Our university flight laboratory inspects overhead power lines and needs an autonomous RC helicopter that carries a stereo camera and its computer.
A safety pilot stands by on every flight.

1. Class: a 90-size glow-engined helicopter, which our pilots, fuel store and field kit suit. Our starter drives a 6 mm hexagon.
2. Quantity: two aircraft a year, built one at a time, with spares ordered singly.
3. Cost: aim for €15,000 per aircraft in parts and workshop time, including any tooling but not the equipment in need 4.
4. Equipment that we supply, about 1 kg in all: two FireWire cameras with C-mount lenses, a PC/104 computer, a 14.8 V battery (138 x 46 x 31 mm), a satellite receiver (71 x 46 x 13 mm), a radio (80 x 30 x 12 mm) and an inertial sensor (82 x 64 x 23 mm).
5. Cameras: lens axes at least 200 mm apart. Both must aim together 25 degrees to either side, and from 25 degrees up to 40 degrees down, in any combination, without turning the aircraft.
6. Control: the computer flies the aircraft. The pilot must be able to take over at any moment, also when the computer is dead.
7. Mass: no more than 10 kg without fuel.
8. Flight time: 10 minutes.
9. Engine failure: the aircraft must stay steerable about every axis down to the ground.
10. Landing: a level touchdown at 1.2 m/s must leave no damage.
11. Vibration: the computer must run through a whole flight without a reset or a lost card contact.
12. Transport: with only the main blades taken off, by hand tools, it must fit a load space 1.70 m long, 0.80 m wide and 0.85 m high.
13. Environment: outdoors in dry weather, with fuel and exhaust oil on the outside.

---

**What 10 kg asks of the rotor**

The worst hover is at the mass limit with full tanks: 10 kg and about 0.6 kg of fuel, or 104 N. With a rotor of 1,600 mm (2.01 m²) the ideal power is 104^1.5 / √(2 × 1.2 × 2.01) = 480 W. At 60% efficiency that is 0.8 kW. A 15 cm³ glow engine gives 2.2 kW at 15,000 rpm, which leaves enough for climb, the tail and losses.

An 11-tooth pinion on a 91-tooth gear reduces by 8.27, so the rotor turns at 1,800 rpm with the engine at 14,890. With about 4% lost in the gears, full torque at the mast is 11.2 N m.

**Where to put the instruments**

A nose pod would be easy to reach. But 2 kg carried 0.35 m ahead of the mast needs 2 × 0.35 / 0.9 = 0.8 kg of ballast at the tail, so it loses. I put the box under the mast, in an open cage of 320 x 248 x 200 mm between airframe and skids. The cage, not the box, then carries the landing.

The cage is aluminium angle of 20 x 20 x 1.5, sawn, drilled in jigs and riveted. The box is folded 1 mm aluminium on four gel mounts of 5 N/mm. At about 2 kg it bounces at √(20,000 / 2) / 2π = 16 Hz, well under the rotor's 30 Hz.

The box has no vents, as exhaust oil would come in through them. Silicone sealant closes its joints, the edges of the display, main switch and serial sockets, and the cable inlet once the cables are in, and is renewed whenever the box has been opened. Sockets without a plug are taped over for flight. About 15 W of heat leaves through 0.25 m² of wall. At 8 W/m²K on either face, the air inside runs 2 × 15 / (8 × 0.25) = 15 degrees above that outside.

The skids are bent tubes on printed nylon struts. Each strut bears on two pads near its middle, so its whole length springs. I estimate 7.3 N/mm per leg. At 10.6 kg and 1.2 m/s a leg then sees 26 + √(26² + 7,300 × 2.65 × 1.2²) = 195 N. Between the pads that bends a section of 22 x 12 by 195 × 99 / 528 = 37 MPa; sintered nylon yields at about 45.

**Aiming two cameras under a nose**

A fixed mount would have to turn the aircraft, which need 5 rules out. The cameras hang on an angle bar with lens axes 242 mm apart, under a pan servo and a tilt servo. The moving part weighs about 0.49 kg and hangs 47 mm below the tilt axis: 0.49 × 9.81 × 0.047 × sin 45° = 0.16 N m, for 0.35 rated. A ball bearing in the pan plate carries the weight, so the pan servo only turns it.

**Keeping the gears in mesh**

The frames are 2 mm phenolic laminate, routed, because that needs no tool. Laminate alone would let the main gears spread: at full torque the teeth push with 11.2 / 0.0455 = 246 N. One milled aluminium block therefore holds the pinion's bearing and a third mast bearing, 51 mm apart.

The main gear is 42CrMo4 steel, nitrided after cutting. Its tooth roots see an estimated 66 MPa at full torque with shocks. Acetal bears 32 over long use, this steel over 300. The gear weighs 29.7 × 7.85 = 233 g, 0.19 kg more than in acetal. Grease is brushed on before each day's flying; how long it stays on the open teeth is to be tested on the bench. The gear remains a wearing part, held by three screws.

The gear drives the mast through a freewheel. The tail drive is bolted to the mast above it, so both rotors keep turning together when the engine stops.

**Getting power to the tail**

A bevel pair at the front would need its pinion shimmed along the shaft. I use an acetal face gear of 56 teeth with a steel spur pinion of 12. The pinion may float 0.6 mm each way in the boom clamp, so the 828 mm boom needs no close length. The shaft is located at the tail, beside the bought mitre gears.

The tail rotor is 260 mm across and turns at 8,400 rpm. Its shaft stands 945 mm behind the mast, so the discs clear each other by 945 − 800 − 130 = 15 mm.

**Holding the blades**

Moulded carbon blades need a closed mould 0.7 m long for four blades a year. The cost aim decides for two routed spruce halves, glued round a brass rod, with aluminium plates at the root. A blade pulls with about (0.17 × 0.49 + 0.03 × 0.13) × 188.5² = 3.1 kN; I size for 3.3. The M5 bolt sees 3,300 / (2 × 19.6) = 84 MPa in double shear. Bending between root plates and fork governs: 1,650 × 4.05 / 12.3 = 543 MPa, for a yield of about 1,100 in class 12.9.

Tail blades are bought, moulded and rated for 8,400 rpm. Printed in nylon, they would see an estimated 14 MPa at the hole's edge, for about 12 allowed over long use, without bending from thrust. A blade of 8.2 cm³ weighs 11 g in solid glass-filled nylon and pulls with 0.011 × 0.074 × 880² = 630 N. Its root is 5 mm thick, so a glued spacer of 1.5 mm on either face fills the grip's slot. The M3 bolt has a plain shank, which bends between root and fork at 315 × 4.65 / 2.65 = 553 MPa; class 12.9 yields at about 1,100. The tail rotor needs a spin test before flight.

**Steering with a dead computer**

A head without a flybar needs fast electronics to damp it. I keep a flybar, which damps the rotor mechanically whoever is flying. The flybar is spring-hard stainless steel, since its paddles' pull also bends it.

At 12.5 degrees of pitch each blade turns back toward flat with 3.3 × 10⁻⁵ × 188.5² × sin 12.5° × cos 12.5° = 0.25 N m. Through the levers the collective servo sees 0.25 / 0.0275 × 19/33 × 2 × 68/36 × 0.011 = 0.22 N m, for 0.35 rated. At full pitch the tail blades load their slider with an estimated 31 N, which is 31 × 20/28 × 0.011 × cos 46° = 0.17 N m at the tail servo, for 0.17 rated. That leaves no margin, so a stronger tail servo is needed, and its load is to be measured on the bench. Roll and pitch servo loads are left for the bench.

A changeover board passes the pilot's pulses to the servos unless he selects the computer. It runs from the receiver's own 4.8 V pack.

**How each family is made**

At two aircraft a year, brackets, levers, servo tray, fan and tail cases are sintered in nylon, with pivots reamed and bearing seats sized afterwards. Metal hubs, blocks and grips are turned or milled from bar. Only the canopy halves and the main tank need forming tools. Engine, silencer, servos, bearings, mitre gears, tail blades, ball links and all electronics but two circuit boards are bought.

**Leads and hoses**

The black computer leads run up the left side. Spare camera cable lies along the right skid, and the servo leads that cross moving joints have slack. Silencer pressure pushes fuel from the main tank through a header tank and filter to the needle.

**Assembly and service**

The cage is riveted first, then takes skids, box and cameras. The airframe is built apart, from the mast outward, and bolted to two bearers on the cage. Silencer, canopy and blades come last. The canopy slides off forward after four screws. Both batteries are charged through panel sockets.

**Check against the brief**

1. Class: met; 15 cm³ glow engine, 6 mm starter hexagon.
2. Quantity: met; every made piece can be reordered singly.
3. Cost: not costed; parts, workshop hours and forming tools have to be priced before release. Sawn angle, printed nylon and wooden blades serve it.
4. Equipment: met; all of it has a place.
5. Cameras: spacing met, 242 mm. Tilt met, 30 up and 45 down. Pan **missed** when looking down: it is ±28 degrees from level upward, but ±20 at 15 down, ±11 at 35 and ±8 at 45, because a camera would meet the cage. A longer bracket would clear it and make the nose heavier.
6. Takeover: to be tested on the bench with the computer unpowered.
7. Mass: 8.3 kg by estimate; to be weighed.
8. Flight time: to be tested. The tanks hold about 0.67 l, which allows 67 ml a minute.
9. Engine failure: to be tested in flight.
10. Landing: to be tested; 195 N a leg.
11. Vibration: to be tested.
12. Transport: met; 1,503 mm long, 640 wide over the flybar, and about 765 high with the flybar fully tilted. Each blade comes off with one bolt.
13. Environment: to be tested. The box is sealed against exhaust oil, so the heat inside has to be measured with the computer running.

Two weak spots stay open:

- If the pan servo stalls, the camera yoke may slip up to 3 degrees either way on its screws, until it is pinned as below.
- The flight supply has no fuse, since losing it means a crash. A short could overheat its leads, so the laboratory has to be asked whether it agrees; its answer isn't in yet.

The model that follows doesn't have these changes yet, and they hold up the release:

- Lengthen the camera bracket by 147 × (sin 25° − sin 8°) = 42 mm, as the cameras reach 147 mm to each side, lay the camera and servo leads clear of the wider swing, and balance the aircraft anew.
- Pin the camera yoke to the pan hub with two dowels.
- Choose a tail servo rated above 0.17 N m.

design.py (build123d, millimetres) builds the pieces and their assembly, and ends with product, the parts list, where each made piece names the folder of its shop programs. Its other words: bodies: what moves as one, the first standing still; joins: how the copies of a body hold; joints: a tree, each at 0 in the pose drawn; stops: copies that meet at the end of a range; loops: pins that close a linkage; couples: gears, screws, belts and cables; cables: drawn only; order: each copy with the way it comes from, and how far; show: about six seconds of the product at work; yearly: how many are made in a year; spec: the ratings, loads, sizes and flows of such a product; drives: what moves each axis; tools: tool points with their payload; balances: it walks, flies, swims or balances. Part 1 of 5:

FILE: design.py
"""Camera-carrying research helicopter: a 90-size glow machine on an instrument cage.

x runs to the tail, y to the aircraft's right, z up; the mast stands over the origin.
"""

import functools
import math
from contextlib import contextmanager

from build123d import *


PRESS, SEAT, SQUEEZE, GLUE_LINE = 0.05, 0.01, 0.4, 0.16  # interference of a press fit, of a bearing in aluminium and of rubber; the gap of a glued seam
RUN, BOND = 0.04, 0.1  # play of a reamed pivot; the film of epoxy between two faces
CORE = {2: 1.6, 4: 3.3}  # a hole in nylon that is then tapped M2 or M4

# ---- Cage and skids
CAGE_X, CAGE_Y, CAGE_Z0, CAGE_Z1 = 160, 124, 68, 268
ANGLE, ANGLE_T = 20, 1.5
RAIL_X, RAIL_Y = CAGE_X - ANGLE_T, CAGE_Y - 2 * ANGLE_T  # half lengths of the side and cross rails
RIVET_IN = 11  # from the cage's corner to a rivet
MID_RAIL_Z = 220
BEARER_HOLE_Y, BEARER_SCREW_X, BEARER_SCREW_Z = 43, 72, 279
GLOW_SOCKET_AT, CHARGE_SOCKET_AT = (128, 277.5), (145, 277.5)
FLOOR_X, FLOOR_W, FLOOR_T, FLOOR_HOLE, FLOOR_RIVET_Y = 106, 40, 3, 10, 112
SKID_Y, SKID_Z, SKID_D, SKID_REAR, SKID_RUN, SKID_R, SKID_BEND, SKID_TIP = 129, 7.5, 10, 150, 315, 60, 30, 15
STRUT_W, STRUT_BOLT_Y, SKID_SCREW_X = 22, 30, 14.5
STRUT_T, STRUT_PAD = 12, 4  # under the cage it bears on two pads, so that its whole length springs
RAIL_TIES_X, RAIL_CABLE = (-132, 58), (7, 4)  # a cable of 4 lies on the right top rail, 7 in from its heel
HANK_TIE_AT, HANK_WAIST = (-24, 152, 40), (26, 16)
STRUTS_X = [-FLOOR_X - FLOOR_HOLE, FLOOR_X - FLOOR_HOLE]

# ---- Computer box
BOX_X, BOX_Y, BOX_Z1, BOX_T, BOX_R, BOX_LIP, VISOR = 137, 118, 210, 1, 1, 16, 18
DAMPER_H, DAMPER_Y = 15, 90
BOX_Z0 = CAGE_Z0 + ANGLE_T + FLOOR_T + DAMPER_H
BOX_SCREWS_Y, BOX_SCREW_Z = (-85, 85), 97
DISPLAY_AT, DISPLAY_HOLES, DISPLAY_WINDOW = (74, 166), (75, 31), (72, 25)
BEZEL, BEZEL_WINDOW, BEZEL_T, BEZEL_SEAT = (88, 46), (68, 20), 6, 3
PANEL_SCREWS = {1: [(114, 139), (24, 139), (10, 197), (-71, 197), (-73, 117)], -1: [(-41, 197), (43, 98), (-125, 108)]}  # right and left
BUTTONS = [(x, 118) for x in (51, 79, 107)]
JACKS_RIGHT, JACKS_LEFT, COAX_AT = [(-8, 116), (-103, 183), (123, 132)], [(105, 166)], (105, 149)
LAMPS = [(0, 134), (95, 136)]
MAIN_SWITCH_AT, FUSE_AT, AERIAL_AT = (-101, 145), (-99, 108), (15, 152)
DSUBS_RIGHT, DSUBS_LEFT, DSUB_SCREWS = [(-51, 108)], [(-72, 172), (-88, 130), (-66, 106)], 25
DSUB_WINDOW, SCREW_LOCK_H, HOOD_EAR = (20.5, 11.4), 5, 8  # the rear-mounting cut-out of a 9-way D-sub, IEC 60807
INLET_AT, INLET_GROMMET = (88, 120), (12, 16, 20, BOX_T, 1.5)  # for the camera cables
COMPUTER_AT, COMPUTER_SIZE = (-62, -20), (90.17, 95.89)
COMPUTER_HOLES = [(x - COMPUTER_SIZE[0] / 2, y - COMPUTER_SIZE[1] / 2) for x, y in ((5.08, 5.08), (85.09, 5.08), (8.89, 90.81), (82.55, 90.81))]  # PC/104
POWER_AT, POWER_SIZE, POWER_HOLES = (50, 45), (100, 70), (90, 60)
POWER_PLUGS = {"J1": (-34, -28), "F1": (-21, -28), "SW1": (-8, -28), "J2": (-43.5, 18), "J3": (-43.5, 5), "J4": (6, -29), "J5": (16, -29), "J6": (26, -29),
               "J7": (43, 16), "J8": (4, 29), "J9": (23, 29), "J10": (-10, 29)}  # pin 1 of each
GPS_AT, RADIO_AT = (-62, 58), (45, -88)
PACK_AT, PACK = (55, -45), (138, 46, 31)

# ---- Camera mount
PYLON_X, PYLON_Y, PYLON_FOOT, PYLON_TOP = -285, 24.5, 10, 277
PYLON_RIVETS_X, PYLON_RIVET_Y, PAN_SCREWS_X = (-152, -144), 19, (-266, -222)
UPRIGHT_X, UPRIGHT_W, UPRIGHT_RIVETS = -277.5, 15, [(-3, 235.5), (3, 227.5)]
TIE_RIVET_X, TIE_EDGE = -153.5, PYLON_Y - PYLON_RIVET_Y  # the ties lie under the canopy's chin
PAN_X, PAN_PLATE_T, PAN_POST, TILT_Z, YOKE_TOP, YOKE_T, YOKE_SCREW_R = -258, 6, 20, 169, 213, 5, 4
PAN_LIMITS = [(-30, 28), (0, 28), (15, 20), (25, 15), (35, 11), (45, 8)]  # tilt down, and the pan that the controller then allows each way: further on, a camera meets the cage
CHEEK_Y, CHEEK_T, CHEEK_D, BASE_T, BASE_SCREW_X = 34, 6, 52, 7, 16
BAR_X, BAR_Z, BAR_HALF, BAR, BAR_T = -268, 134, 147, 35, 3
BAR_BOLTS = [(x, y) for x in (-257, -241) for y in (-22, 22)]
LENS_Y, LENS_Z, CAMERA_SCREWS_Y, CAMERA_SCREW_X = 121, 115, (105, 137), -250
FACE_SCREWS = (34, 20)  # the pitches of four round each lens
C_FLANGE, SENSOR_DEPTH = 17.526, 8  # the C-mount's flange distance; from the camera's face to its sensor
MOUNT_L = C_FLANGE - SENSOR_DEPTH - BAR_T

# ---- Servos: standard case, the ears' underside at z = 0
SERVO_L, SERVO_W, SERVO_MID, SERVO_TOP, SERVO_DOWN, SERVO_EAR = 40.4, 20, -10.1, 10, 26.7, 2.5
SERVO_HOLES = [(SERVO_MID + x, y) for x in (-24.75, 24.75) for y in (-5, 5)]
WHEEL_TOP, WHEEL_R, HORN_T = 16.6, 11, 2.5
BALL_D, BALL_UP, BALL_SHANK, LINK_L, LINK_T, EYE_D = 4.8, 4, 4.5, 14, 3, 7.6
SHORT_LINK_L, STUD_L, LEVER_SHANK, CRANK_SHANK, NUT_WEB, LEVER_END = 9, 10, 5.5, 8, 3.5, 7.6
BUSH_D, BUSH_L, LEVER_T, ROD_THREAD = 5, 6, 5.8, 10
KNUCKLE_D, KNUCKLE_W, KNUCKLE_BORE, KNUCKLE_FLANGE = 6.5, 5, 3.5, 0.8

PLATE_T, UPPER_Y, LOWER_Y = 2, 16, 30
UPPER_OUT, LOWER_OUT = UPPER_Y + PLATE_T, LOWER_Y + PLATE_T
BLOCK_Z, BLOCK_H, BLOCK_SCREW_X = (382, 506), 10, 13
FRAME_TIE, STRUT_AT, HEADER_BOLT = (72, 387), (85, 378), (48, 381)
SHROUD_SCREWS = [(-86, 389), (-104, 389)]
SWITCH_FOOT_AT, SWITCH_SCREW_X, SWITCH_Y, SWITCH_FOOT_T = (-106, 421), 14, 50, 3
TRAY_SCREWS = [(-216, 395), *((SWITCH_FOOT_AT[0] + x, SWITCH_FOOT_AT[1]) for x in (-SWITCH_SCREW_X, SWITCH_SCREW_X))]
POSTS = [(48, 478), (-216, 372)]
POST_END_Y, CANOPY_GROMMET = (52.7, 62.6), (3, 6, 10, 1.5, 1.5)  # bore, waist, rim, groove, lip
TANK_X, TANK_Z, TANK_Y, TANK_WALL, TANK_PEGS, TANK_CAP_Z = (-10, 118), (285, 373), 28, 2, [(66, 308), (66, 344)], 335
TANK_GROMMET = (19, 25, 31, PLATE_T, 2)
HEADER_AT, HEADER_PINCH_Z = (-16, 80, 333), 301
STOPPER_PITCH_R, CLUNK_D, CLUNKS_X, TAP_X, NEEDLE_TAP_Y = 4.3, 9, (20, 62), 170, 31
FILTER_AT, FILTER_SLOPE, FILTER_L = (-53, 88, 318), 40, 26
FUEL_TUBE, FILLER_TUBE = 3.2, 5  # for hoses of 2.4 and 4 bore
MOUNT_SCREWS, BRACE_SCREWS = [(-25, 296), (-25, 313)], [(-14.5, 376), (-14.5, 357), (-32, 325)]

# ---- Engine and main drive
MODULE, PINION_TEETH, GEAR_TEETH, SHIFT = 1, 11, 91, 0.4
ENGINE_X = -MODULE * (PINION_TEETH + GEAR_TEETH) / 2
CYLINDER_Z, LUG_Y, LUG_PITCH, CRANK_D = 298, 26, 25, 7.94  # lugs 52 x 25 for M4; crank thread 5/16-24
CARB_AT, EXHAUST_X, EXHAUST_Y = (-78, 342), -92, 24
FAN_Z, CLUTCH_Z, FAN_BOLT_R, GEAR_Z, PINION_Z, PINION_BLOCK_Z, PINION_SCREW_X = 361, 383, 13.5, 403.5, 397.5, 419, 9.6
FAN_H, SPIGOT, CLUTCH_T, CLUTCH_SINK, STARTER_CLUTCH = 17, (18, 4), 8, 1, (10, 14, 12)  # the roller clutch is an HF1012
FAN_HEEL, FAN_TIP, FAN_BLADE_T = (17, 0), (33.5, 9), 1.6  # each blade grows out of the hub over its whole height
BELL_H, MAGNET, MAGNET_R, PICKUP_GAP, PICKUP_SCREW_X = 13.5, (4, 2), 20, 1, -84  # the governor's speed pick-up
BRIDGE_T, BRIDGE_POST, BRIDGE_SCREW_X = 6.5, (18, 29), 23.5
MAST_D, MAST_Z, MAST_L, SLEEVE_Z, FREEWHEEL_Z, GEAR_BOLT_Z, HUB_BOLT_R = 12, 382, 228, 392, 395, 431, 17.5
MAST_SLIDE, MAST_SLIDE_Z = 11.95, 518  # above its bearings the mast is ground to slide in the 12 bore of the swashplate's ball
MAST_BORE, MOUNT_DEEP, GEAR_W, GEAR_RIM, GEAR_WEB, GEAR_POCKET = 7, 22, 12, 80, (2.5, 8), 5
SHAFT_FLAT, STARTER_SCREW_Z = (6, 0.5), 440
PIPE_D, PIPE_R, PIPE_OUT, SPLAY, SILENCER_D, CLAMP_X = 18, 22, 22, 6, 42, 80
SILENCER_BEADS, SILENCER_SEAMS = (59, 71), (150, 196)

# ---- Controls
ROCKER_AT, AXLE_AT, CRANK_OUT, ROLL_IN, PITCH_IN, PITCH_BALL_Y = (-85, 474), (-37, 462), 20, 24, 16, 9
AXLE_D = 4.95  # ground to run in reamed bores of 5
ROLL_SERVO_X, COLLECTIVE_AT, THROTTLE_AT, TAIL_SERVO_AT = -150, (-132, 396), (-185, 342), (160, 419)
CHANGEOVER_AT, CHANGEOVER_SIZE, CHANGEOVER_HOLES, DECK_Z, SHELF_Z = (-265, 0), (70, 56), (60, 46), 403, 334
CHANGEOVER_PLUGS = {"J1": (-28.5, 2.5), "J2": (-21, 22), "J3": (8, 22), "J9": (30, 8), **{f"J{4 + k}": (9.5 * k - 17, -14) for k in range(5)}}

# ---- Swashplate and rotor head; x runs along the front blade, y along the flybar
AZIMUTH, FLYBAR_LEAN, TEETER = 207, 15, 20
SWASH_Z, SWASH_DROP, SWASH_OUTER_R, SWASH_INNER_R, SWASH_DRIVE_R = 552, 9, 34, 26, 23.5
WASHOUT_Z, WASHOUT_Y, WASHOUT_SHORT, RING_X, GUIDE_PINS = 573, 12.5, 20, 33, [(8.2, 4), (-8.2, -4)]
SPINDLE_Z, FLYBAR_Z, HUB_X, HUB_Y, HUB_Z0, HUB_Z1, HUB_BOLT_Z, BARREL = 616, 651, 11.9, 10.5, 588, 664, 594, 31
HUB_SLIT = (1, 17.5)
GRIP_X, BLADE_BOLT_X, ROOT_T, PITCH_R, ARM_SCREWS_X, GRIP_FLAT = 32, 98, 14, 27.5, (41, 47), 14.5
GRIP_NECK = (24, 21, 27)  # its diameter, start and end
SEESAW, SEESAW_HALF, MIXER_Y, MIXER_IN, MIXER_OUT, BUTTON_SCREW_X = 12, 52, 45, 33, 19, 9.2
LONG_ROD, PITCH_ROD, HEAD_DAMPER = 99.5, 34, (15, 8, 8)
FLYBAR_HALF, FLYBAR_THREAD, PADDLE_Y, PADDLE_L, BARREL_D = 220, 36, 190, 130, 20.5
BLADE_L, CHORD, BLADE_T, BLADE_EDGE, BLADE_LEAD, BLADE_ROOT, ROOT_PLATE_T, ROOT_PLATE_L = 702, 60, 9, 1.2, 17, 12, 3, 75
ROOT_PLAY, ROOT_DOWELS, BLADE_BOLT = 0.2, [(28, 0), (58, 2)], (33, 22)  # the bolt's length and its plain shank
ROOT_SEAT = ROOT_T / 2 - ROOT_PLATE_T - BOND
WEIGHT_X, WEIGHT_Y, WEIGHT_GROOVE = (100, 676), -11.5, 4  # brings the blade's centre of mass to 31% of its chord

# ---- Boom and tail
BOOM_Z, BOOM_D, BOOM_WALL, BOOM_X, TAIL_X = 452, 22, 1, (74, 902), 945
TAIL_MODULE, CROWN_TEETH, TAKEOFF_TEETH, MITRE_TEETH = 1.25, 56, 12, 16
CROWN_Z, CROWN_FACE, CROWN_TIP, CROWN_ROOT, CROWN_SLOT, CROWN_PLAY, CROWN_FLATS = 424, (34.5, 41), 6.75, 9.55, 1.1, 0.16, (11, 9)  # tip and root lie so far under the boom's axis
BOOM_PEGS, PEG_D, CASE_MOUTH, PINCH = (100, 890), 4, 878, 0.15  # pegs clock the boom in its clamp and the tail case on the boom; each half is relieved by PINCH over the tube
TUBE_X, TUBE_BEARINGS_X = (76, 900), (360, 600)  # uneven against whip
STUB_TIP, MITRE_TIP, TUBE_PIN, TAKEOFF_PIN, MITRE_PIN, TAKEOFF_SEATS, CASE_SEATS, TAIL_SHAFT_Y = 33, 7, 8, 44.5, 14.6, (48, 65), (-38, -23), -23
STUB_FLOAT, STUB_END_PLAY = 0.6, 0.2  # the tail case locates the drive shaft between its two bearings; in the boom clamp it floats
STAY, DRIVE_TUBE, HOLDER, SENSOR_SADDLE, ALTIMETER_SADDLE = (8, 6), (8, 4.8), (BOOM_D - 2 * BOOM_WALL, 16, 8), (82, 40, 37), (24, 22, 0)
CLAMP_SCREWS = [(x, BOOM_Z + z) for x in (82, 117) for z in (-15, 15)]
CASE_SCREWS = [(x, BOOM_Z + z) for x in (890, 911) for z in (-15, 15)]
TAIL_HUB_Y, TAIL_BOLT_R, TAIL_BLADE_L, TAIL_BALL, TAIL_YOKE_Y, SLIDER_Y = 58, 40, 90, (17, 12), 41.5, 28
TAIL_CRANK_X, TAIL_ROD_Z, TAIL_RING_R = 925, 430, 16
TAIL_HUB_R, TAIL_SEATS, TAIL_ROOT_T, TAIL_FORK, TAIL_SHIM, SLIDER_WEB = 22.5, (8.5, 14.5), 5, 6.7, 1.5, 1
TAIL_ROOT_D, TAIL_NECK, TAIL_BLADE_T = 24, (7, 18, 10), (4.2, 2.8)  # the neck: where it starts to thin, its nose's centre and width; the aerofoil's thickness at bolt and tip
TAIL_GRIP_L = TAIL_BOLT_R + 6 - TAIL_SEATS[0]
TAIL_SLOT = (TAIL_ROOT_T + 2 * TAIL_SHIM + 0.1, 18, 25)
GUIDES_X, TIES_X, FIN_CLAMP_X, FIN_SCREWS, SENSOR_X, ALTIMETER_X = (265, 415, 545, 735), (186, 204, 222), 668, [(0, -16), (0, 16)], 606, 242

# ---- Canopy: x, keel z, crease z, crease y, widest z, widest y, crown z, fullness of the crown, bulge of the chin
CANOPY_WALL, WINDOW_T, WINDOW_LAP, WINDOW_GAP = 1.4, 1.2, 7, 0.3
CANOPY = [(-428, 359, 360, 2, 362, 3, 365, 0.55, 0), (-426, 356, 358, 6, 363, 9, 369, 0.55, 0), (-419, 352, 355, 11, 364, 18, 378, 0.55, 0),
          (-403, 346, 351, 18, 366, 31, 394, 0.56, 0), (-375, 337, 343, 26, 370, 44, 416, 0.58, 0), (-340, 325, 334, 35, 376, 54, 439, 0.6, 0),
          (-312, 308, 327, 43, 382, 59, 455, 0.62, 0.4), (-280, 290, 324, 50, 388, 63, 470, 0.64, 0.9), (-245, 282, 324, 54, 394, 66, 484, 0.67, 1),
          (-200, 279, 326, 56, 402, 67, 499, 0.71, 1), (-140, 278, 329, 57, 412, 68, 512, 0.78, 1), (-70, 278, 332, 55, 424, 65, 518, 0.92, 1),
          (0, 278, 334, 51, 438, 60, 518, 0.96, 1), (50, 278, 336, 47, 450, 56, 518, 0.97, 1), (104, 278, 338, 46, 460, 55, 518, 0.97, 1)]
CANOPY_EDGE = [(-178, 270), (-157, 296, 20), (-151, 330, 20), (-104, 374, 90), (-50, 412, 120), (20, 451, 120), (103, 487, 9), (66, 508, 9), (-61, 508, 9), (-61, 530)]
WINDOW_EDGE = [(-425, 396), (-335, 394, 150), (-268, 403, 200), (-200, 421, 150), (-145, 448, 120), (-104, 478, 60), (-72, 512, 20), (-72, 530)]
SWITCH_HOLE = (-113, 424, 24, 16)

# ---- Turned pieces: outside and inside steps (diameter, length) from z = 0
TURNED = {
    "frame spacer": ([(7, LOWER_Y - UPPER_OUT)], [(3.2, LOWER_Y - UPPER_OUT)]),
    "upper tie": ([(6.5, 2 * UPPER_Y)], [(3, 12), (0, 2 * UPPER_Y - 24), (3, 12)]),
    "lower tie": ([(7, 2 * LOWER_Y)], [(3, 12), (0, 2 * LOWER_Y - 24), (3, 12)]),
    "rear post": ([(7, POST_END_Y[0] - UPPER_OUT)], [(3, 10), (0, POST_END_Y[0] - UPPER_OUT - 20), (3, 10)]),
    "front post": ([(7, POST_END_Y[1] - UPPER_OUT)], [(3, 10), (0, POST_END_Y[1] - UPPER_OUT - 20), (3, 10)]),
    "pivot bush": ([(BUSH_D - RUN, BUSH_L), (8, 1)], [(3.1, BUSH_L + 1)], 0.15),
    "knuckle bush": ([(KNUCKLE_BORE - RUN, KNUCKLE_W + 0.2), (5, KNUCKLE_FLANGE)], [(2.3, KNUCKLE_W + 0.2 + KNUCKLE_FLANGE)], 0.1),
    "crank axle": ([(AXLE_D, 60.4)], [(3, 10), (0, 40.4), (3, 10)], 0.2),
    "pan hub": ([(15, 7), (17.4, 2.9), (28, 3)], None),
    "fan hub": ([(20, FAN_H), (36, 5)], [(CRANK_D + 0.01, 10), (17.2, FAN_H - 9.5), (SPIGOT[0], 4.5)]),
    "clutch": ([(SPIGOT[0] - 0.02, SPIGOT[1]), (48, CLUTCH_T)], [STARTER_CLUTCH[1:]], 0.2),
    "clutch bell": ([(54, BELL_H), (16, 20 - BELL_H)], [(50.5, 10), (11 - SEAT, 4), (8, 4.4), (8.1, 1.6)]),  # the last step takes the run-out of the pinion's thread
    "clutch liner": ([(50.44, 9)], [(48.3, 9)], 0),
    "pinion": ([(8, 5.5), (MODULE * (PINION_TEETH + 2 + 2 * SHIFT), 13), (9, 3), (8, 5)], [(5.3, 26.5)]),
    "starter shaft": ([(STARTER_CLUTCH[0], STARTER_CLUTCH[2]), (6.8, 1), (5, 55)], None),
    "starter coupling": ([(6.8, 1), (13, 8), (6.9, 12)], [(5, 12), (0, 9)]),
    "freewheel hub": ([(29, 7), (42, 4), (29, 10)], [(24 - SEAT, 5), (23 - PRESS, 11), (24 - SEAT, 5)]),
    "sleeve": ([(15, 1), (17.5, 2), (15, 41)], [(MAST_D + 0.03, 44)]),
    "sleeve spacer": ([(17.4, 3)], [(15.1, 3)], 0),
    "crown gear": ([(17.4, 2.5), (24, 11), (2 * CROWN_FACE[1], BOOM_Z - CROWN_TIP - CROWN_Z - 13.5)], [(15.05, 12.5), (MAST_D + 0.2, 5), (2 * CROWN_FACE[0], BOOM_Z - CROWN_TIP - CROWN_Z - 17.5)], 0),
    "take-off pinion": ([(TAIL_MODULE * (TAKEOFF_TEETH + 2 + 2 * SHIFT), 8.5), (12, 5), (6.8, 1)], [(5, 14.5)], 0.2),
    "mast collar": ([(20, 8), (15.5, 1)], [(MAST_D + 0.03, 9)]),
    "swash inner": ([(25, 7), (28, 1), (2 * (SWASH_INNER_R - BALL_UP) + 1, 8)], [(20, 8.5), (22 - SEAT, 7.5)]),
    "spindle": ([(8, 102)], [(5, 13), (0, 76), (5, 13)]),
    "grip": ([(22, 6), (32, 12), (28, 60)], [(16 - SEAT, 5), (12, 4), (16 - SEAT, 69)]),
    "grip spacer": ([(10.5, 4)], [(8.1, 4)], 0),
    "head button": ([(25, 6), (38, 3)], None, 0.8),  # the mixing levers swing under its rim
    "flybar spacer": ([(5.5, 1)], [(4.1, 1)], 0),
    "front stub": ([(5, 58)], None),
    "rear stub": ([(5, 53)], None),
    "tail shaft": ([(5, 86)], None),
    "tail spacer": ([(6.8, 19)], [(5.1, 19)], 0.15),
    "slider sleeve": ([(7.4, 1), (6, 21)], [(5.05, 22)], 0.1),
    "tail grip": ([(29, 4.5), (15, TAIL_GRIP_L - 4.5)], [(10 - SEAT, 4), (8, 2), (10 - SEAT, 4), (10.2, TAIL_GRIP_L - 10)], 0.2),
    "blade spacer": ([(12, TAIL_SHIM)], [(3.1, TAIL_SHIM)], 0.2),
    "tail hub": ([(5, TAIL_HUB_R - 8.5), (6.4, 1), (12, 15), (6.4, 1), (5, TAIL_HUB_R - 8.5)], [(3, 10), (0, 2 * TAIL_HUB_R - 20), (3, 10)], 0.15),
}
TAKEOFF_X = TAKEOFF_SEATS[0] - sum(length for _, length in TURNED["take-off pinion"][0])


# ---------------------------------------------------------------- Features
CUT, KEEP = Mode.SUBTRACT, Mode.INTERSECT
X, Y, Z = Vector(1, 0, 0), Vector(0, 1, 0), Vector(0, 0, 1)
SIDES = (-1, 1)


def across(axis, level):
    """The sketch plane square to an axis; its coordinates are the other two, in the order x, y, z."""
    return {"X": Plane.YZ.offset(level), "Y": Plane.XZ.offset(-level), "Z": Plane.XY.offset(level)}[axis]


def outline(corners, r=0):
    """A face through corners (u, v) or (u, v, radius)."""
    points, ends = [Vector(*c[:2]) for c in corners], []
    for k, c in enumerate(corners):
        here, a, b = points[k], points[k - 1] - points[k], points[(k + 1) % len(points)] - points[k]
        half = math.radians(a.get_angle(b)) / 2
        back = min((c[2] if len(c) > 2 else r) / math.tan(half), 0.49 * a.length, 0.49 * b.length)
        a, b = a.normalized(), b.normalized()
        ends.append((here + a * back, here + (a + b).normalized() * back * (1 - math.sin(half)) / math.cos(half), here + b * back) if back > 1e-4 else (here,))
    edges = []
    for k, arc in enumerate(ends):
        if len(arc) == 3:
            edges.append(Edge.make_three_point_arc(*arc))
        edges.append(Edge.make_line(arc[-1], ends[(k + 1) % len(ends)][0]))
    return Face(Wire(edges))


def lug(a, da, b, db):
    """A lever's outline: two circles and their tangents."""
    a, b = Vector(*a), Vector(*b)
    way = (b - a).normalized()
    left, right = (way.rotate(Axis.Z, s * math.degrees(math.acos((da - db) / 2 / (b - a).length))) for s in SIDES)
    corners = [a + left * da / 2, b + left * db / 2, b + right * db / 2, a + right * da / 2]
    return Face(Wire([Edge.make_line(*corners[:2]), Edge.make_three_point_arc(corners[1], b + way * db / 2, corners[2]),
                      Edge.make_line(*corners[2:]), Edge.make_three_point_arc(corners[3], a - way * da / 2, corners[0])]))


def window(u, v, w, h, r=0):
    return outline([(u - w / 2, v - h / 2), (u + w / 2, v - h / 2), (u + w / 2, v + h / 2), (u - w / 2, v + h / 2)], r)


def hexagon(flats):
    return outline(polar(flats / math.sqrt(3), 6))


def polar(r, count, start=0):
    return [(r * math.cos(t), r * math.sin(t)) for t in (math.radians(start + 360 * k / count) for k in range(count))]


def grid(centre, pitch):
    return [(centre[0] + i * pitch[0] / 2, centre[1] + j * pitch[1] / 2) for i in SIDES for j in SIDES]


def pad(axis, sketch, start, end, mode=Mode.ADD):
    """Extrudes a sketch, or several, along an axis from start to end."""
    faces = [across(axis, min(start, end)) * f for f in (sketch if isinstance(sketch, list) else [sketch])]
    extrude(faces, abs(end - start), dir={"X": X, "Y": Y, "Z": Z}[axis], mode=mode)


def boss(axis, centres, d, start, end, mode=Mode.ADD):
    pad(axis, [Face(Wire.make_circle(d / 2, Plane((*c, 0)))) for c in (centres if isinstance(centres, list) else [centres])], start, end, mode)


def hole(axis, centres, d, start, end):
    boss(axis, centres, d, start, end, CUT)


def block(x, y, z, r=0, mode=Mode.ADD):
    pad("Z", window(sum(x) / 2, sum(y) / 2, abs(x[1] - x[0]), abs(y[1] - y[0]), r), *z, mode)


def spin(corners, r=0, axis=Axis.Z, mode=Mode.ADD):
    """Revolves a half section, (radius, height) about Z or (height, radius) about X."""
    revolve(Plane.XZ * outline(corners, r), axis, mode=mode)


def contour(steps, edge, hollow=False):
    """(radius, z) along turned steps (diameter, length), with a lead-in chamfer at each end."""
    points, z, lean = [], 0, edge if hollow else -edge
    for d, length in steps:
        points += [(d / 2, z), (d / 2, z + length)]
        z += length
    (r0, _), (r1, _) = points[0], points[-1]
    return ([(r0 + lean, 0), (r0, edge)] if r0 and edge else points[:1]) + points[1:-1] + ([(r1, z - edge), (r1 + lean, z)] if r1 and edge else points[-1:])


def turned(outside, inside=None, edge=0.3):
    inside = inside or [(0, sum(length for _, length in outside))]
    spin(contour(outside, edge) + contour(inside, edge, True)[::-1])


def make_turned(name):
    """Spacers, ties, bushes and shafts that are only turned."""
    with BuildPart() as piece:
        turned(*TURNED[name])
    return piece.part


def tube(d, bore, length, start=0):
    with BuildPart() as piece:
        boss("Z", (0, 0), d, start, start + length)
        if bore:
            hole("Z", (0, 0), bore, start, start + length)
    return piece.part


def aerofoil(lead, chord, thick, tail):
    """A symmetric section with its nose at -lead and a blunt trailing edge."""
    stations = [(1 - math.cos(math.pi * k / 14)) / 2 for k in range(15)]
    upper = [(chord * s - lead, half_thickness(s, thick, tail)) for s in stations]
    lower = [(u, -v) for u, v in upper[:0:-1]]
    return Face(Wire([Edge.make_spline([Vector(*p) for p in lower + upper]), Edge.make_line(upper[-1], lower[0])]))


def half_thickness(s, thick, tail):
    return 5 * (thick - 0.3 * tail) * (0.2969 * math.sqrt(s) - 0.126 * s - 0.3516 * s**2 + 0.2843 * s**3 - 0.1036 * s**4) + s * tail / 2


def flank(module, pitch_r, shift, backlash, tip, root):
    """Three points (radius, half angle) up an involute flank of 20 degrees."""
    alpha = math.radians(20)
    base = pitch_r * math.cos(alpha)
    involute = lambda a: math.tan(a) - a
    half = (module * (math.pi / 2 + 2 * shift * math.tan(alpha)) - backlash) / 2 / pitch_r + involute(alpha)
    low = max(base, root)
    return [(r, half - involute(math.acos(base / r))) for r in (low, (low + tip) / 2, tip)]


def spur(teeth, shift, module=MODULE, backlash=0.1):
    """A spur gear's outline, with a tooth on +x."""
    r = module * teeth / 2
    root = r + module * (shift - 1.25)
    side = flank(module, r, shift, backlash, r + module * (1 + shift), root)
    at = lambda radius, t: Vector(radius * math.cos(t), radius * math.sin(t))
    edges, step = [], 2 * math.pi / teeth
    for k in range(teeth):
        up, down = [at(q, k * step - t) for q, t in side], [at(q, k * step + t) for q, t in side[::-1]]
        gap = [down[-1], at(root, k * step + side[0][1]), at(root, (k + 1) * step - side[0][1]), at(side[0][0], (k + 1) * step - side[0][1])]
        edges += [Edge.make_three_point_arc(*up), Edge.make_line(up[-1], down[0]), Edge.make_three_point_arc(*down)]
        edges += [Edge.make_line(a, b) for a, b in zip(gap, gap[1:]) if (a - b).length > 1e-4]
    return Face(Wire(edges))


def bevel(teeth, mate, width, shift, back, backlash=0.15):
    """A straight bevel gear under its apex at the origin, with a tooth on +x. back: the half section from heel to toe, round the hub."""
    cone, r = math.atan2(teeth, mate), TAIL_MODULE * teeth / 2
    out, pitch = Vector(math.cos(cone), 0, math.sin(cone)), Vector(r, 0, -r / math.tan(cone))
    virtual, toe, deep = r / math.cos(cone), 1 - width / pitch.length, TAIL_MODULE * (1.25 - shift)
    side = flank(TAIL_MODULE, virtual, shift, backlash, virtual + TAIL_MODULE * (0.95 + shift), virtual - deep)
    side = [(q * math.cos(t) - virtual, q * math.sin(t)) for q, t in side]
    side = [(-deep - 0.5, side[0][1]), *side]
    section = [pitch + out * h + Y * w for h, w in side] + [pitch + out * h - Y * w for h, w in side[::-1]]
    root = pitch - out * deep
    spin([(root.X * (toe - 0.01), root.Z * (toe - 0.01)), (root.X * 1.01, root.Z * 1.01), *back])
    tooth = Solid.make_loft([Wire.make_polygon([p * k for p in section]) for k in (1, toe)], ruled=True)
    add(Compound([Rot(0, 0, 360 * k / teeth) * tooth for k in range(teeth)]), clean=False)


# ---------------------------------------------------------------- Canopy
def canopy_rows(count=20):
    """The canopy's rows at steps that widen toward the tail, on curves that never overshoot them."""
    steps = [math.hypot(b[0] - a[0], b[5] - a[5], b[6] - a[6]) for a, b in zip(CANOPY, CANOPY[1:])]
    rates = [[(v - u) / h for u, v in zip(a, b)] for a, b, h in zip(CANOPY, CANOPY[1:], steps)]
    slopes = [rates[0], *([2 * p * q / (p + q) if p * q > 0 else 0 for p, q in zip(a, b)] for a, b in zip(rates, rates[1:])), rates[-1]]
    for i in range(count):
        s, k = (i / (count - 1)) ** 1.25 * sum(steps), 0
        while k < len(steps) - 1 and s > steps[k]:
            s, k = s - steps[k], k + 1
        t, h = s / steps[k], steps[k]
        yield [(1 + 2 * t) * (1 - t) ** 2 * a + t * (1 - t) ** 2 * h * p + t * t * (3 - 2 * t) * b + t * t * (t - 1) * h * q
               for a, b, p, q in zip(CANOPY[k], CANOPY[k + 1], slopes[k], slopes[k + 1])]


def canopy_curves(row):
    """Control points of the chin, the flank and the crown of one half section. Keel and crown lean 3 degrees, for draft."""
    x, keel, crease_z, crease_y, wide_z, wide_y, crown, full, bulge = row
    low, rise, high, draft = crease_z - keel, wide_z - crease_z, crown - wide_z, math.tan(math.radians(3))
    flare = wide_y - crease_y
    chin = [(0, keel), (crease_y * (0.45 + 0.55 * bulge), keel + draft * crease_y * (0.45 + 0.55 * bulge)),
            (crease_y * (0.76 + 0.37 * bulge), crease_z - low * (0.6 + 0.15 * bulge)), (crease_y, crease_z)]
    side = [chin[-1], (crease_y + 0.6 * flare, crease_z + 0.24 * rise), (wide_y, wide_z - 0.42 * rise), (wide_y, wide_z)]
    top = [side[-1], (wide_y, wide_z + full * high), (full * wide_y, crown - draft * full * wide_y), (0, crown)]
    return [[Vector(x, *p) for p in curve] for curve in (chin, side, top)]


@functools.cache
def canopy_body(grow=0.0, sides=(1,)):
    """The canopy's right half as a solid, or with SIDES the whole of it; grow moves its skin outward."""
    rows = list(canopy_rows())
    rows[0] = [a + (b - a) * max(-grow, 0) / (rows[1][0] - rows[0][0]) for a, b in zip(*rows[:2])]
    on = lambda c, t: c[0] * (1 - t) ** 3 + c[1] * 3 * t * (1 - t) ** 2 + c[2] * 3 * t * t * (1 - t) + c[3] * t**3
    curves, sections = [canopy_curves(row) for row in rows], []
    for k, here in enumerate(curves):
        before, after, lines = curves[max(k - 1, 0)], curves[min(k + 1, len(rows) - 1)], []
        for i, count in enumerate((6, 4, 9)):
            line = []
            for t in (n / count for n in range(count + 1)):
                normal = (on(here[i], t + 0.001) - on(here[i], t - 0.001)).cross(X).normalized()
                run = on(after[i], t) - on(before[i], t)
                line.append(on(here[i], t) + normal * grow * min(math.hypot(1, run.dot(normal) / run.X), 1.6))
            lines.append(line)
        lines[0][-1] = lines[1][0] = (lines[0][-1] + lines[1][0]) / 2
        lines[1][-1] = lines[2][0]
        lines[0][0].Y = lines[2][-1].Y = 0
        edges = [Edge.make_spline([Vector(p.X, s * p.Y, p.Z) for p in line], parameters=list(range(len(line)))) for s in sides for line in lines]
        sections.append(Wire(edges + ([] if len(sides) > 1 else [Edge.make_line(lines[2][-1], lines[0][0])])))
    return Solid.make_loft(sections)


def canopy_trims(side):
    """What is routed out of a formed half, seen from the side: the open back, the window and the switch hole."""
    opening = [(-425, 403 + WINDOW_LAP), *((x - 0.4 * WINDOW_LAP * (x > -300), z + WINDOW_LAP, r) for x, z, r in WINDOW_EDGE[1:-2]), (-84, 510, 20), (-84, 530), (-425, 530)]
    return [outline([*CANOPY_EDGE, (130, 530), (130, 270)]), outline(opening), *([window(*SWITCH_HOLE, 4.5)] if side > 0 else [])]


def make_canopy(side):
    with BuildPart() as half:
        add(canopy_body())
        add(canopy_body(-CANOPY_WALL).moved(Pos(0.05, -0.02, 0)), mode=CUT)
        for trim in canopy_trims(side):
            pad("Y", trim, -5, 80, CUT)
        hole("Y", POSTS, CANOPY_GROMMET[1], 0, 80)
        block((-500, 200), (-1, GLUE_LINE / 2), (200, 600), mode=CUT)
        if side < 0:
            mirror(about=Plane.XZ, mode=Mode.REPLACE)
    return half.part


def make_window():
    with BuildPart() as pane:
        add(canopy_body(WINDOW_GAP + WINDOW_T, SIDES))
        pad("Y", outline([*WINDOW_EDGE, (-425, 530)]), -80, 80, KEEP)
        add(canopy_body(WINDOW_GAP, SIDES), mode=CUT)
    return pane.part


# ---------------------------------------------------------------- Standard and bought parts
HEADS = {"ISO4762": {2: (3.8, 2), 2.5: (4.5, 2.5), 3: (5.5, 3), 4: (7, 4), 5: (8.5, 5)}, "ISO7380": {3: (5.7, 1.65), 4: (7.6, 2.2)}, "TAPPING": {2.2: (4.2, 1.83), 2.9: (5.5, 2.4)}}
NUTS = {"ISO10511 M3": (3, 5.5, 2.4, 4), "ISO10511 M4": (4, 7, 3.2, 5), "ISO10511 M5": (5, 8, 4.7, 6.2), "ISO4035 M3": (3, 5.5, 1.5, 0), "ISO4032 M2": (2, 4, 1.6, 0),
        "ISO4032 M4": (4, 7, 3.2, 0), "ISO4035 M8x0.75": (8, 13, 4, 0), "ISO4035 M12x1": (12, 18, 6, 0), "crank": (CRANK_D, 12, 5, 0)}
BEARINGS = {"684": (4, 9, 4), "685": (5, 11, 5), "MR105": (5, 10, 4), "MR106": (6, 10, 2.5), "688": (8, 16, 5), "6802": (15, 24, 5), "6805": (25, 37, 7), "6901": (12, 24, 6)}
STUB_BEARING_W = BEARINGS["685"][2]
TAKEOFF_SLOTS = [(x - STUB_FLOAT, x + STUB_BEARING_W + STUB_FLOAT) for x in TAKEOFF_SEATS]
CASE_SLOTS = [(CASE_SEATS[0] - STUB_FLOAT, CASE_SEATS[0] + STUB_BEARING_W + STUB_END_PLAY), (CASE_SEATS[1], CASE_SEATS[1] + STUB_BEARING_W)]


def make_screw(standard, d, length):
    across_head, high = HEADS[standard][d]
    point = 0.8 * d if standard == "TAPPING" else 0.12 * d
    head = [(across_head / 2, high, 0.1 * high)] if standard == "ISO4762" else [(across_head / 2, 0.25 * high), (0.42 * across_head, 0.62 * high), (0.24 * across_head, high)]
    with BuildPart() as piece:
        spin([(0, -length), (0.1 * d if standard == "TAPPING" else 0.38 * d, -length), (d / 2, point - length), (d / 2, 0), (across_head / 2, 0), *head, (0, high)])
        pad("Z", hexagon(0.8 * d if standard == "ISO4762" else 0.62 * d), 0.45 * high, high, CUT)
    return piece.part


def make_set_screw(d, length):
    with BuildPart() as piece:
        spin([(0, -length), (0.38 * d, -length), (d / 2, 0.12 * d - length), (d / 2, 0), (0, 0)])
        pad("Z", hexagon(d / 2), -d / 2, 0, CUT)
    return piece.part


def make_nut(size):
    d, flats, high, dome = NUTS[size]
    with BuildPart() as piece:
        pad("Z", hexagon(flats), 0, high)
        if dome:
            spin([(0, high), (0.47 * flats, high), (0.4 * flats, dome), (0, dome)])
        hole("Z", (0, 0), d, 0, max(high, dome))
    return piece.part


def make_rivet(grip):
    with BuildPart() as piece:
        spin([(0, 1.8), (1.6, 1.35), (2.6, 0), (1.5, 0), (1.5, -grip), (2.6, -grip), (1.6, -grip - 1.35), (0, -grip - 1.8)])
    return piece.part


def make_pin(d, length):
    with BuildPart() as piece:
        turned([(d, length)], None, 0.2)
    return piece.part


def make_thrust_cage(size):  # the housing washer and balls of a thrust bearing as large as this ball bearing
    bore, outside, width = BEARINGS[size]
    with BuildPart() as piece:
        turned([(outside, 0.7 * width)], [(bore + 0.4 * (outside - bore), 0.3), (bore + 0.3, 0.7 * width - 0.3)], 0)
    return piece.part


def make_thrust_washer(size):
    bore, outside, width = BEARINGS[size]
    return tube(outside - 0.2, bore, 0.3 * width, 0.7 * width)


def make_ring(size, outer):
    bore, outside, width = BEARINGS[size]
    split = bore + 0.32 * (outside - bore)
    return tube(outside, split + 0.6, width) if outer else tube(split, bore, width)


def make_servo_post():
    with BuildPart() as piece:
        pad("Z", hexagon(5.5), 0, PAN_POST)
        boss("Z", (0, 0), 3, -4.5, 0)
        hole("Z", (0, 0), 3, PAN_POST - 8, PAN_POST)
    return piece.part


def make_damper():
    with BuildPart() as piece:
        spin([(0, 0), (7.5, 0), (7.5, 2), (6, DAMPER_H / 2, 12), (7.5, DAMPER_H - 2), (7.5, DAMPER_H), (0, DAMPER_H)])
        hole("Z", (0, 0), 4, 0, 5.5)
        hole("Z", (0, 0), 4, DAMPER_H - 5.5, DAMPER_H)
    return piece.part


def make_ball(shank):
    with BuildPart() as piece:
        Sphere(BALL_D / 2)
        boss("Z", (0, 0), 2.3, -BALL_UP, 0)
        pad("Z", hexagon(4), -BALL_UP, 1 - BALL_UP)
        boss("Z", (0, 0), 2, -BALL_UP - shank, -BALL_UP)
    return piece.part


def ball_seat(axis, centres, face, back):
    """The hole for a lever's ball, and from the back the pocket for its nut."""
    hole(axis, centres, 2.1, face, back)
    pad(axis, [Pos(*c) * hexagon(4.15) for c in centres], face + math.copysign(NUT_WEB, back - face), back, CUT)


def make_link_end(length):
    with BuildPart() as piece:
        pad("Z", lug((0, 0), EYE_D, (5, 0), 3.6), -LINK_T / 2, LINK_T / 2)
        spin([(4, 0), (4, 1.4), (7, 2.2), (length, 2), (length, 0)], axis=Axis.X)
        hole("X", (0, 0), 2, max(length - 9, 3.6), length)
        Sphere(BALL_D / 2 + 0.05, mode=CUT)
    return piece.part


def make_servo():
    with BuildPart() as case:
        pad("Z", window(SERVO_MID, 0, SERVO_L, SERVO_W, 1), -SERVO_DOWN, SERVO_TOP)
        pad("Z", window(SERVO_MID, 0, 54.5, SERVO_W, 1.6), 0, SERVO_EAR)
        hole("Z", SERVO_HOLES, 3.2, 0, SERVO_EAR)  # the eyelets in the ears
        boss("Z", (0, 0), 13, SERVO_TOP, SERVO_TOP + 1.6)
        boss("Z", (-8, 0), 10, SERVO_TOP, SERVO_TOP + 1.6)
        hole("Z", (0, 0), 6, SERVO_TOP - 4, SERVO_TOP + 1.6)
    return case.part


def make_servo_output(arms):  # the 25-tooth spline with its horn
    with BuildPart() as output:
        boss("Z", (0, 0), 5.9, SERVO_TOP - 3.9, WHEEL_TOP - 1.2)
        boss("Z", (0, 0), 8.5, SERVO_TOP + 1.8, WHEEL_TOP)
        for tip in polar(WHEEL_R, arms):
            pad("Z", lug((0, 0), 7.5, tip, 5), WHEEL_TOP - HORN_T, WHEEL_TOP)
        hole("Z", polar(WHEEL_R, arms), 2, WHEEL_TOP - HORN_T, WHEEL_TOP)
    return output.part


def make_engine():  # the origin is where crank and cylinder axes cross
    carb, port, nose = (CARB_AT[0] - ENGINE_X, CARB_AT[1] - CYLINDER_Z), EXHAUST_X - ENGINE_X, FAN_Z - CYLINDER_Z - 4.2
    with BuildPart() as case:
        spin([(0, -26), (19, -26), (21, -23), (21, 18), (14, 27), (13, nose - 12), (15, nose - 10), (15, nose), (0, nose)])
        block((-7, 0), (-LUG_Y - 3.5, LUG_Y + 3.5), (-19, 19))
        hole("X", grid((0, 0), (2 * LUG_Y, LUG_PITCH)), 4.3, -7, 0)
        boss("X", (0, 0), 33, -86, -8)
        for k in range(6):
            boss("X", (0, 0), 46, -52 - 3.6 * k, -50.5 - 3.6 * k)
        for k in range(4):
            pad("X", window(0, 0, 48, 48, 12), -77 - 4 * k, -75 - 4 * k)
        pad("X", hexagon(8), -91, -86)  # glow plug
        pad("Y", lug((port, -15), 9, (port, 15), 9), -EXHAUST_Y, -10)
        boss("Y", (port, 0), 18, -EXHAUST_Y, 0)
        hole("Y", [(port, z) for z in (-15, 15)], 3, -EXHAUST_Y, 9 - EXHAUST_Y)
        hole("Y", (port, 0), 14, -EXHAUST_Y, -12)
        boss("X", (0, carb[1]), 17, carb[0] - 15, 0)
        boss("Y", carb, 18, -16, 16)
        boss("Y", carb, 5, 16, 34)
        boss("Y", carb, 9, 34, 42)  # main needle
        boss("Z", (carb[0], NEEDLE_TAP_Y), 3.2, carb[1] - 8, carb[1])  # its fuel nipple
        hole("Z", (carb[0], NEEDLE_TAP_Y), 1.6, carb[1] - 8, carb[1] - 3)
        hole("X", (0, carb[1]), 10, carb[0] - 15, carb[0] - 9.5)
        hole("Y", carb, 12.1, -16, 10)
        hole("Z", (0, 0), 15.1, 20, nose)
    return case.part


def make_crankshaft():  # the origin is the drive washer's face
    with BuildPart() as shaft:
        spin([(0, -43.9), (7.5, -43.9), (7.5, -4), (11, -4), (11, 0), (CRANK_D / 2, 0), (CRANK_D / 2, 17), (0, 17)])
    return shaft.part

def make_throttle_barrel():
    face = UPPER_OUT + WHEEL_TOP
    with BuildPart() as barrel:
        boss("Y", (0, 0), 12, -16.5, 9.9)
        boss("Y", (0, 0), 6, -face, -16)
        pad("Y", lug((0, 0), 9, (0, WHEEL_R), 6), -face, HORN_T - face)
        hole("Y", (0, WHEEL_R), 2, -face, HORN_T - face)
    return barrel.part


def make_header_pipe():  # the origin is the middle of its flange
    turn = math.radians(90 - SPLAY)
    with BuildLine() as way:
        Line((0, 0), (0, -PIPE_OUT))
        RadiusArc((0, -PIPE_OUT), end := (PIPE_R * (1 - math.cos(turn)), -PIPE_OUT - PIPE_R * math.sin(turn)), -PIPE_R)
        PolarLine(end, 18, -SPLAY)
    with BuildPart() as pipe:
        with BuildSketch(Plane.XZ):
            Circle(PIPE_D / 2)
            Circle(PIPE_D / 2 - 1.5, mode=CUT)
        sweep(path=way.wire())
        pad("Y", [lug((0, 0), 22, (0, 15), 9)], -4, 0)
        pad("Y", [lug((0, 0), 22, (0, -15), 9)], -4, 0)
        hole("Y", (0, 0), PIPE_D - 3, -4, 0)
        hole("Y", [(0, -15), (0, 15)], 3.2, -4, 0)
    return pipe.part


def make_silencer():  # along x from its inlet
    r = SILENCER_D / 2
    with BuildPart() as can:
        spin([(0, 7.5), (0, 9), (42, 9), (52, r, 8), (206, r, 5), (208, 6), (220, 6), (220, 5), (206.5, 5), (204.8, r - 1), (52.6, r - 1), (42.6, 7.5)], axis=Axis.X)
        for x in SILENCER_BEADS:
            spin([(x - 2, r - 0.5), (x, r + 1.4, 1.5), (x + 2, r - 0.5)], axis=Axis.X)
        for x in SILENCER_SEAMS:
            spin([(x - 1, r + 0.5), (x, r - 0.4), (x + 1, r + 0.5)], axis=Axis.X, mode=CUT)
        boss("Z", (TAP_X, 0), 3.2, r - 0.5, r + 6)  # the nipple for the tank's pressure
        hole("Z", (TAP_X, 0), 1.6, r - 2, r + 6)
    return can.part


def make_header_tank():  # along x from its stopper
    with BuildPart() as tank:
        block((8, 92), (-21, 21), (-26, 26))
        fillet(tank.edges(), 9)
        boss("X", (0, 0), 20, 2, 10)
        block((9.5, 90.5), (-19.5, 19.5), (-20, 20), 9, CUT)
        hole("X", (0, 0), 16, 2, 10)
    return tank.part


def stopper_tubes(count):
    return polar(STOPPER_PITCH_R, count, 180 / count - 90)


def make_stopper(tubes):  # rubber bung with its cap and tubes, swollen by its screw in a neck of 16
    with BuildPart() as bung:
        spin([(0, -6), (8, -6), (8.6, -5), (8.6, 0), (11, 0), (11, 3), (0, 3)])
        for centre, d in zip(stopper_tubes(tubes), (FUEL_TUBE, FILLER_TUBE, FUEL_TUBE) if tubes == 3 else (FUEL_TUBE, FUEL_TUBE)):
            boss("Z", centre, d, -12, 10)
            with Locations((*centre, 8.5)):
                Cone(d / 2 + 0.3, d / 2 + 0.05, 3)  # the barb
            hole("Z", centre, d - 0.8, -12, 10)
    return bung.part


def make_clunk():  # the weight that keeps a pick-up hose in the fuel
    with BuildPart() as weight:
        spin([(1, 0), (CLUNK_D / 2, 0, 2), (CLUNK_D / 2, 12, 1), (1.6, 12), (1.6, 17), (1, 17)])
    return weight.part


def make_fuel_filter():  # a gauze between two cups that screw together, with a barb on each
    half, r = FILTER_L / 2, FUEL_TUBE / 2
    side = [(1, half), (r, half), (r + 0.3, half - 3), (r, half - 3), (r, 7), (4, 5), (4, 1.5), (4.8, 1.5)]
    with BuildPart() as cups:
        spin(side + [(u, -v) for u, v in side[::-1]])
    return cups.part


def make_hose_plug():  # two barbs stretch the hose's bore of 4
    r = FILLER_TUBE / 2
    with BuildPart() as plug:
        spin([(0, -10), (r - 0.7, -10), (r + 0.3, -6.5), (r - 0.2, -6.5), (r + 0.3, -3), (r - 0.2, -3), (r - 0.2, 0), (4.5, 0), (4.5, 4, 1), (0, 4)])
    return plug.part


def make_flight_switch():  # a slide switch; its case lies behind the flange
    with BuildPart() as switch:
        block((-17.5, 17.5), (-5, 5), (0, 1.5), 2)
        block((-9.5, 9.5), (-5, 5), (-11, 0))
        block((-4.5, -0.5), (-2, 2), (1.5, 8), 0.5)
        hole("Z", polar(SWITCH_SCREW_X, 2), 3.2, 0, 1.5)
    return switch.part


def make_grommet(bore, waist, rim, groove, lip):  # the wall's outer face lies on z = 0
    low = -groove - lip
    with BuildPart() as ring:
        spin([(bore / 2, low), (rim / 2, low, 0.4 * lip), (rim / 2, -groove), (waist / 2, -groove), (waist / 2, 0), (rim / 2, 0), (rim / 2, lip, 0.4 * lip), (bore / 2, lip)])
    return ring.part


def make_swivel(outer):  # spherical plain bearing 12 x 22 x 10
    with BuildPart() as piece:
        if outer:
            Cylinder(11, 7)
            Sphere(9.03, mode=CUT)
        else:
            Sphere(9)
            Box(20, 20, 10, mode=KEEP)
            hole("Z", (0, 0), MAST_D, -5, 5)
    return piece.part


def make_camera(side):  # the origin is on the lens axis, at the front face
    with BuildPart() as case:
        block((0, 32), (-42 * side, 26 * side), (-28, BAR_Z - BAR_T - LENS_Z), 2)
        hole("Z", [(CAMERA_SCREW_X - BAR_X - BAR_T, side * (y - LENS_Y)) for y in CAMERA_SCREWS_Y], 3, 9, 16)
        hole("X", (0, 0), 20, 0, SENSOR_DEPTH)
        hole("X", grid((0, 0), FACE_SCREWS), 2, 0, 4.5)
    return case.part


def make_lens_mount():  # its front bore is the C-mount, 1 inch x 32
    with BuildPart() as ring:
        spin([(8, -9), (10, -9), (10, 0), (14, 0), (14, MOUNT_L), (12.7, MOUNT_L), (12.7, MOUNT_L - 4.5), (8, MOUNT_L - 4.5)])
    return ring.part


def make_lens():
    with BuildPart() as lens:
        spin([(0, -4), (12.7, -4), (12.7, 0), (14.5, 0), (14.5, 7), (13.5, 7), (13.5, 9), (15, 9), (15, 16), (14.3, 16), (14.3, 17), (15.5, 17), (15.5, 26, 1.5), (12, 26), (12, 24.5), (0, 25.5)])
    return lens.part


def make_panel_part(d, flange, front, behind, bore=0):
    """A button, lamp, socket or fuse holder with a threaded barrel; front: (diameter, height) of what stands on its flange."""
    with BuildPart() as piece:
        boss("Z", (0, 0), d, -behind, 0)
        boss("Z", (0, 0), flange, 0, 2)
        boss("Z", (0, 0), front[0], 2, 2 + front[1])
        if bore:
            hole("Z", (0, 0), bore, -6, 2 + front[1])
    return piece.part


def make_main_switch():  # snaps into a cut-out of 19.2 x 13
    with BuildPart() as switch:
        block((-9.5, 9.5), (-6.4, 6.4), (-12.5, 0))
        block((-10.5, 10.5), (-7.5, 7.5), (0, 2), 1)
        pad("Y", outline([(-8, 2), (8, 2), (8, 5.5), (0, 3.6), (-8, 3)]), -5, 5)
        pad("Y", [outline([(9.4 * s, -BOX_T), (10.1 * s, -BOX_T), (9.4 * s, -7)]) for s in SIDES], -3, 3)
        pad("Y", [window(x, -16, 0.8, 7.5) for x in (0, 7)], -2.4, 2.4)
    return switch.part


def dsub_shell(grow=0.0):
    return outline([(-7.4 - grow, -4 - grow), (7.4 + grow, -4 - grow), (8.6 + grow, 4 + grow), (-8.6 - grow, 4 + grow)], 2 + grow)


def make_dsub():  # nine-pin D-sub, screws 25 apart; its flange lies behind the panel
    with BuildPart() as socket:
        block((-15.4, 15.4), (-6.2, 6.2), (-3, 0), 1)
        block((-9.5, 9.5), (-5.4, 5.4), (-9, -3), 1)
        pad("Z", dsub_shell(), 0, BOX_T + SCREW_LOCK_H)
        hole("Z", polar(DSUB_SCREWS / 2, 2), 3, -3, 0)
    return socket.part


def make_screw_lock():
    with BuildPart() as post:
        pad("Z", Rot(0, 0, 30) * hexagon(4.8), 0, SCREW_LOCK_H)
        boss("Z", (0, 0), 3, -5, 0)
        hole("Z", (0, 0), 3, 0.5, SCREW_LOCK_H)
    return post.part


def make_dsub_plug():  # its flange lies on the screw locks, and its shell covers the socket's
    with BuildPart() as plug:
        pad("Y", outline([(-16, 0, 0), (16, 0, 0), (16, HOOD_EAR, 1), (9.3, HOOD_EAR, 0), (9.3, 20), (6, 27), (-6, 27), (-9.3, 20), (-9.3, HOOD_EAR, 0), (-16, HOOD_EAR, 1)], 2), -7.5, 7.5)
        pad("Z", dsub_shell(0.5) - dsub_shell(0.05), -5.6, 0)
        hole("Z", polar(DSUB_SCREWS / 2, 2), 3.2, 0, HOOD_EAR)
    return plug.part


def make_display():  # 16 x 2 module; the board's front lies on z = 0
    with BuildPart() as module:
        block((-40, 40), (-18, 18), (-1.6, 0))
        block((-35.6, 35.6), (-12.1, 12.1), (0, 7.6))
        block((-32.2, 32.2), (-8, 8), (7.2, 7.6), mode=CUT)
        hole("Z", grid((0, 0), DISPLAY_HOLES), 2.5, -1.6, 0)
    return module.part


def make_computer():  # PC/104 board with heat sink, bus header, flash card and radio card
    with BuildPart() as board:
        pad("Z", window(0, 0, *COMPUTER_SIZE), 0, 1.6)
        hole("Z", COMPUTER_HOLES, 3.2, 0, 1.6)
        block((-20, 20), (-10, 30), (1.6, 6))
        pad("Y", [window(x, 12, 1.6, 12) for x in range(-18, 19, 6)], -10, 30)
        block((-33, 33), (-44, -34), (1.6, 12))
        block((-42, -24), (-26, 18), (1.6, 7))
        block((24, 42), (-26, 25), (1.6, 9))
    return board.part


def make_module(length, width, high, r=2):
    """An electronic unit or a battery in a plain case, standing on z = 0."""
    with BuildPart() as case:
        block((-length / 2, length / 2), (-width / 2, width / 2), (0, high), r)
        fillet(case.edges().group_by(Axis.Z)[-1], r / 2)
    return case.part


def make_sensor():
    with BuildPart() as case:
        block((-41, 41), (-32, 32), (0, 3), 3)
        block((-33, 33), (-32, 32), (3, 23), 3)
        hole("Z", [(-37, 0), (37, 0)], 3.2, 0, 3)
    return case.part


def make_pickup():  # a Hall switch in a flat case; the origin is on its screw, under the case
    with BuildPart() as case:
        block((-4, ENGINE_X - MAGNET_R - PICKUP_SCREW_X + 3), (-4, 4), (0, 3), 1)
        hole("Z", (0, 0), 3.2, 0, 3)
    return case.part


def make_blade_bolt():
    return make_screw("ISO4762", 5, BLADE_BOLT[0])


def make_aerial():
    with BuildPart() as puck:
        spin([(0, -12), (6, -12), (6, 0), (30, 0), (30, 12, 6), (0, 13)])
    return puck.part


def make_tie(d):
    with BuildPart() as tie:
        boss("X", (0, 0), d + 2.6, -3.8, 3.8)
        block((-5, 5), (-4, 4), (d / 2, d / 2 + 6))
        hole("X", (0, 0), d, -5, 5)
    return tie.part


def make_rail_tie():  # drawn tight about the rail's heel, and over the cable on it
    inside = outline([(0, 0), (-RAIL_CABLE[0] + 0.5, RAIL_CABLE[1] + 1, 2), (-ANGLE, 0), (-ANGLE, -ANGLE_T), (-ANGLE_T, -ANGLE), (0, -ANGLE)])
    with BuildPart() as tie:
        pad("X", Face(inside.outer_wire().offset_2d(1)), -1.8, 1.8)
        pad("X", window(0.5, 1.8, 4.5, 4.5, 0.5), -2.8, 2.8)
        pad("X", inside, -3, 3, CUT)
    return tie.part


def make_tube_plug():
    with BuildPart() as plug:
        spin([(0, -8), (SKID_D / 2 - 1.3, -8), (SKID_D / 2 - 0.96, -7), (SKID_D / 2 - 0.96, 0), (SKID_D / 2 + 0.3, 0), (SKID_D / 2 + 0.3, 6, 2.9), (0, 6)])
    return plug.part


# ---------------------------------------------------------------- Cage, box and camera mount
def angle(u, v, legs, t=ANGLE_T):
    """An angle's section with its heel at (u, v) and signed legs."""
    a, b = math.copysign(t, legs[0]), math.copysign(t, legs[1])
    return outline([(u, v), (u + legs[0], v), (u + legs[0], v + b), (u + a, v + b), (u + a, v + legs[1]), (u, v + legs[1])])


def make_post(front):  # its heel lies on z; the front ones also take the middle rail
    high = CAGE_Z1 - CAGE_Z0
    with BuildPart() as post:
        pad("Z", angle(0, 0, (ANGLE, ANGLE)), 0, high)
        hole("Y", [(RIVET_IN, z) for z in (RIVET_IN, high - RIVET_IN)], 3.1, 0, ANGLE_T)
        hole("X", [(RIVET_IN + 3, z) for z in (RIVET_IN, high - RIVET_IN)], 3.1, 0, ANGLE_T)
        if front:
            hole("X", (RIVET_IN + 3, high / 2 + front * (MID_RAIL_Z - RIVET_IN - (CAGE_Z0 + CAGE_Z1) / 2)), 3.1, 0, ANGLE_T)
    return post.part


def make_rail(half, rivet_in, rivet_up, flange_holes=(), d=3.1, sockets=()):
    """Along x with its heel on the axis: the upright leg on +z, the flat one on +y."""
    with BuildPart() as rail:
        pad("X", angle(0, 0, (ANGLE, ANGLE)), -half, half)
        hole("Y", [(s * (half - rivet_in), rivet_up) for s in SIDES], d, 0, ANGLE_T)
        if flange_holes:
            hole("Z", list(flange_holes), 3.1, 0, ANGLE_T)
        if sockets:
            hole("Y", sockets, 8.2, 0, ANGLE_T)
    return rail.part


def make_side_rail(floor):
    return make_rail(RAIL_X, RIVET_IN - ANGLE_T, RIVET_IN, [(s * FLOOR_X + i * FLOOR_HOLE, CAGE_Y - ANGLE_T - FLOOR_RIVET_Y) for s in SIDES for i in SIDES] * floor)


def make_cross_rail(kind):
    flange = {"top": [(s * y, x) for s in SIDES for y, x in ((BEARER_HOLE_Y, RIVET_IN - ANGLE_T), (PYLON_RIVET_Y, RAIL_X + TIE_RIVET_X))], "bottom": [],
              "middle": [(s * PYLON_RIVET_Y, RAIL_X + x) for s in SIDES for x in PYLON_RIVETS_X]}[kind]
    return make_rail(RAIL_Y, RIVET_IN, RIVET_IN - ANGLE_T * (kind != "middle"), flange)
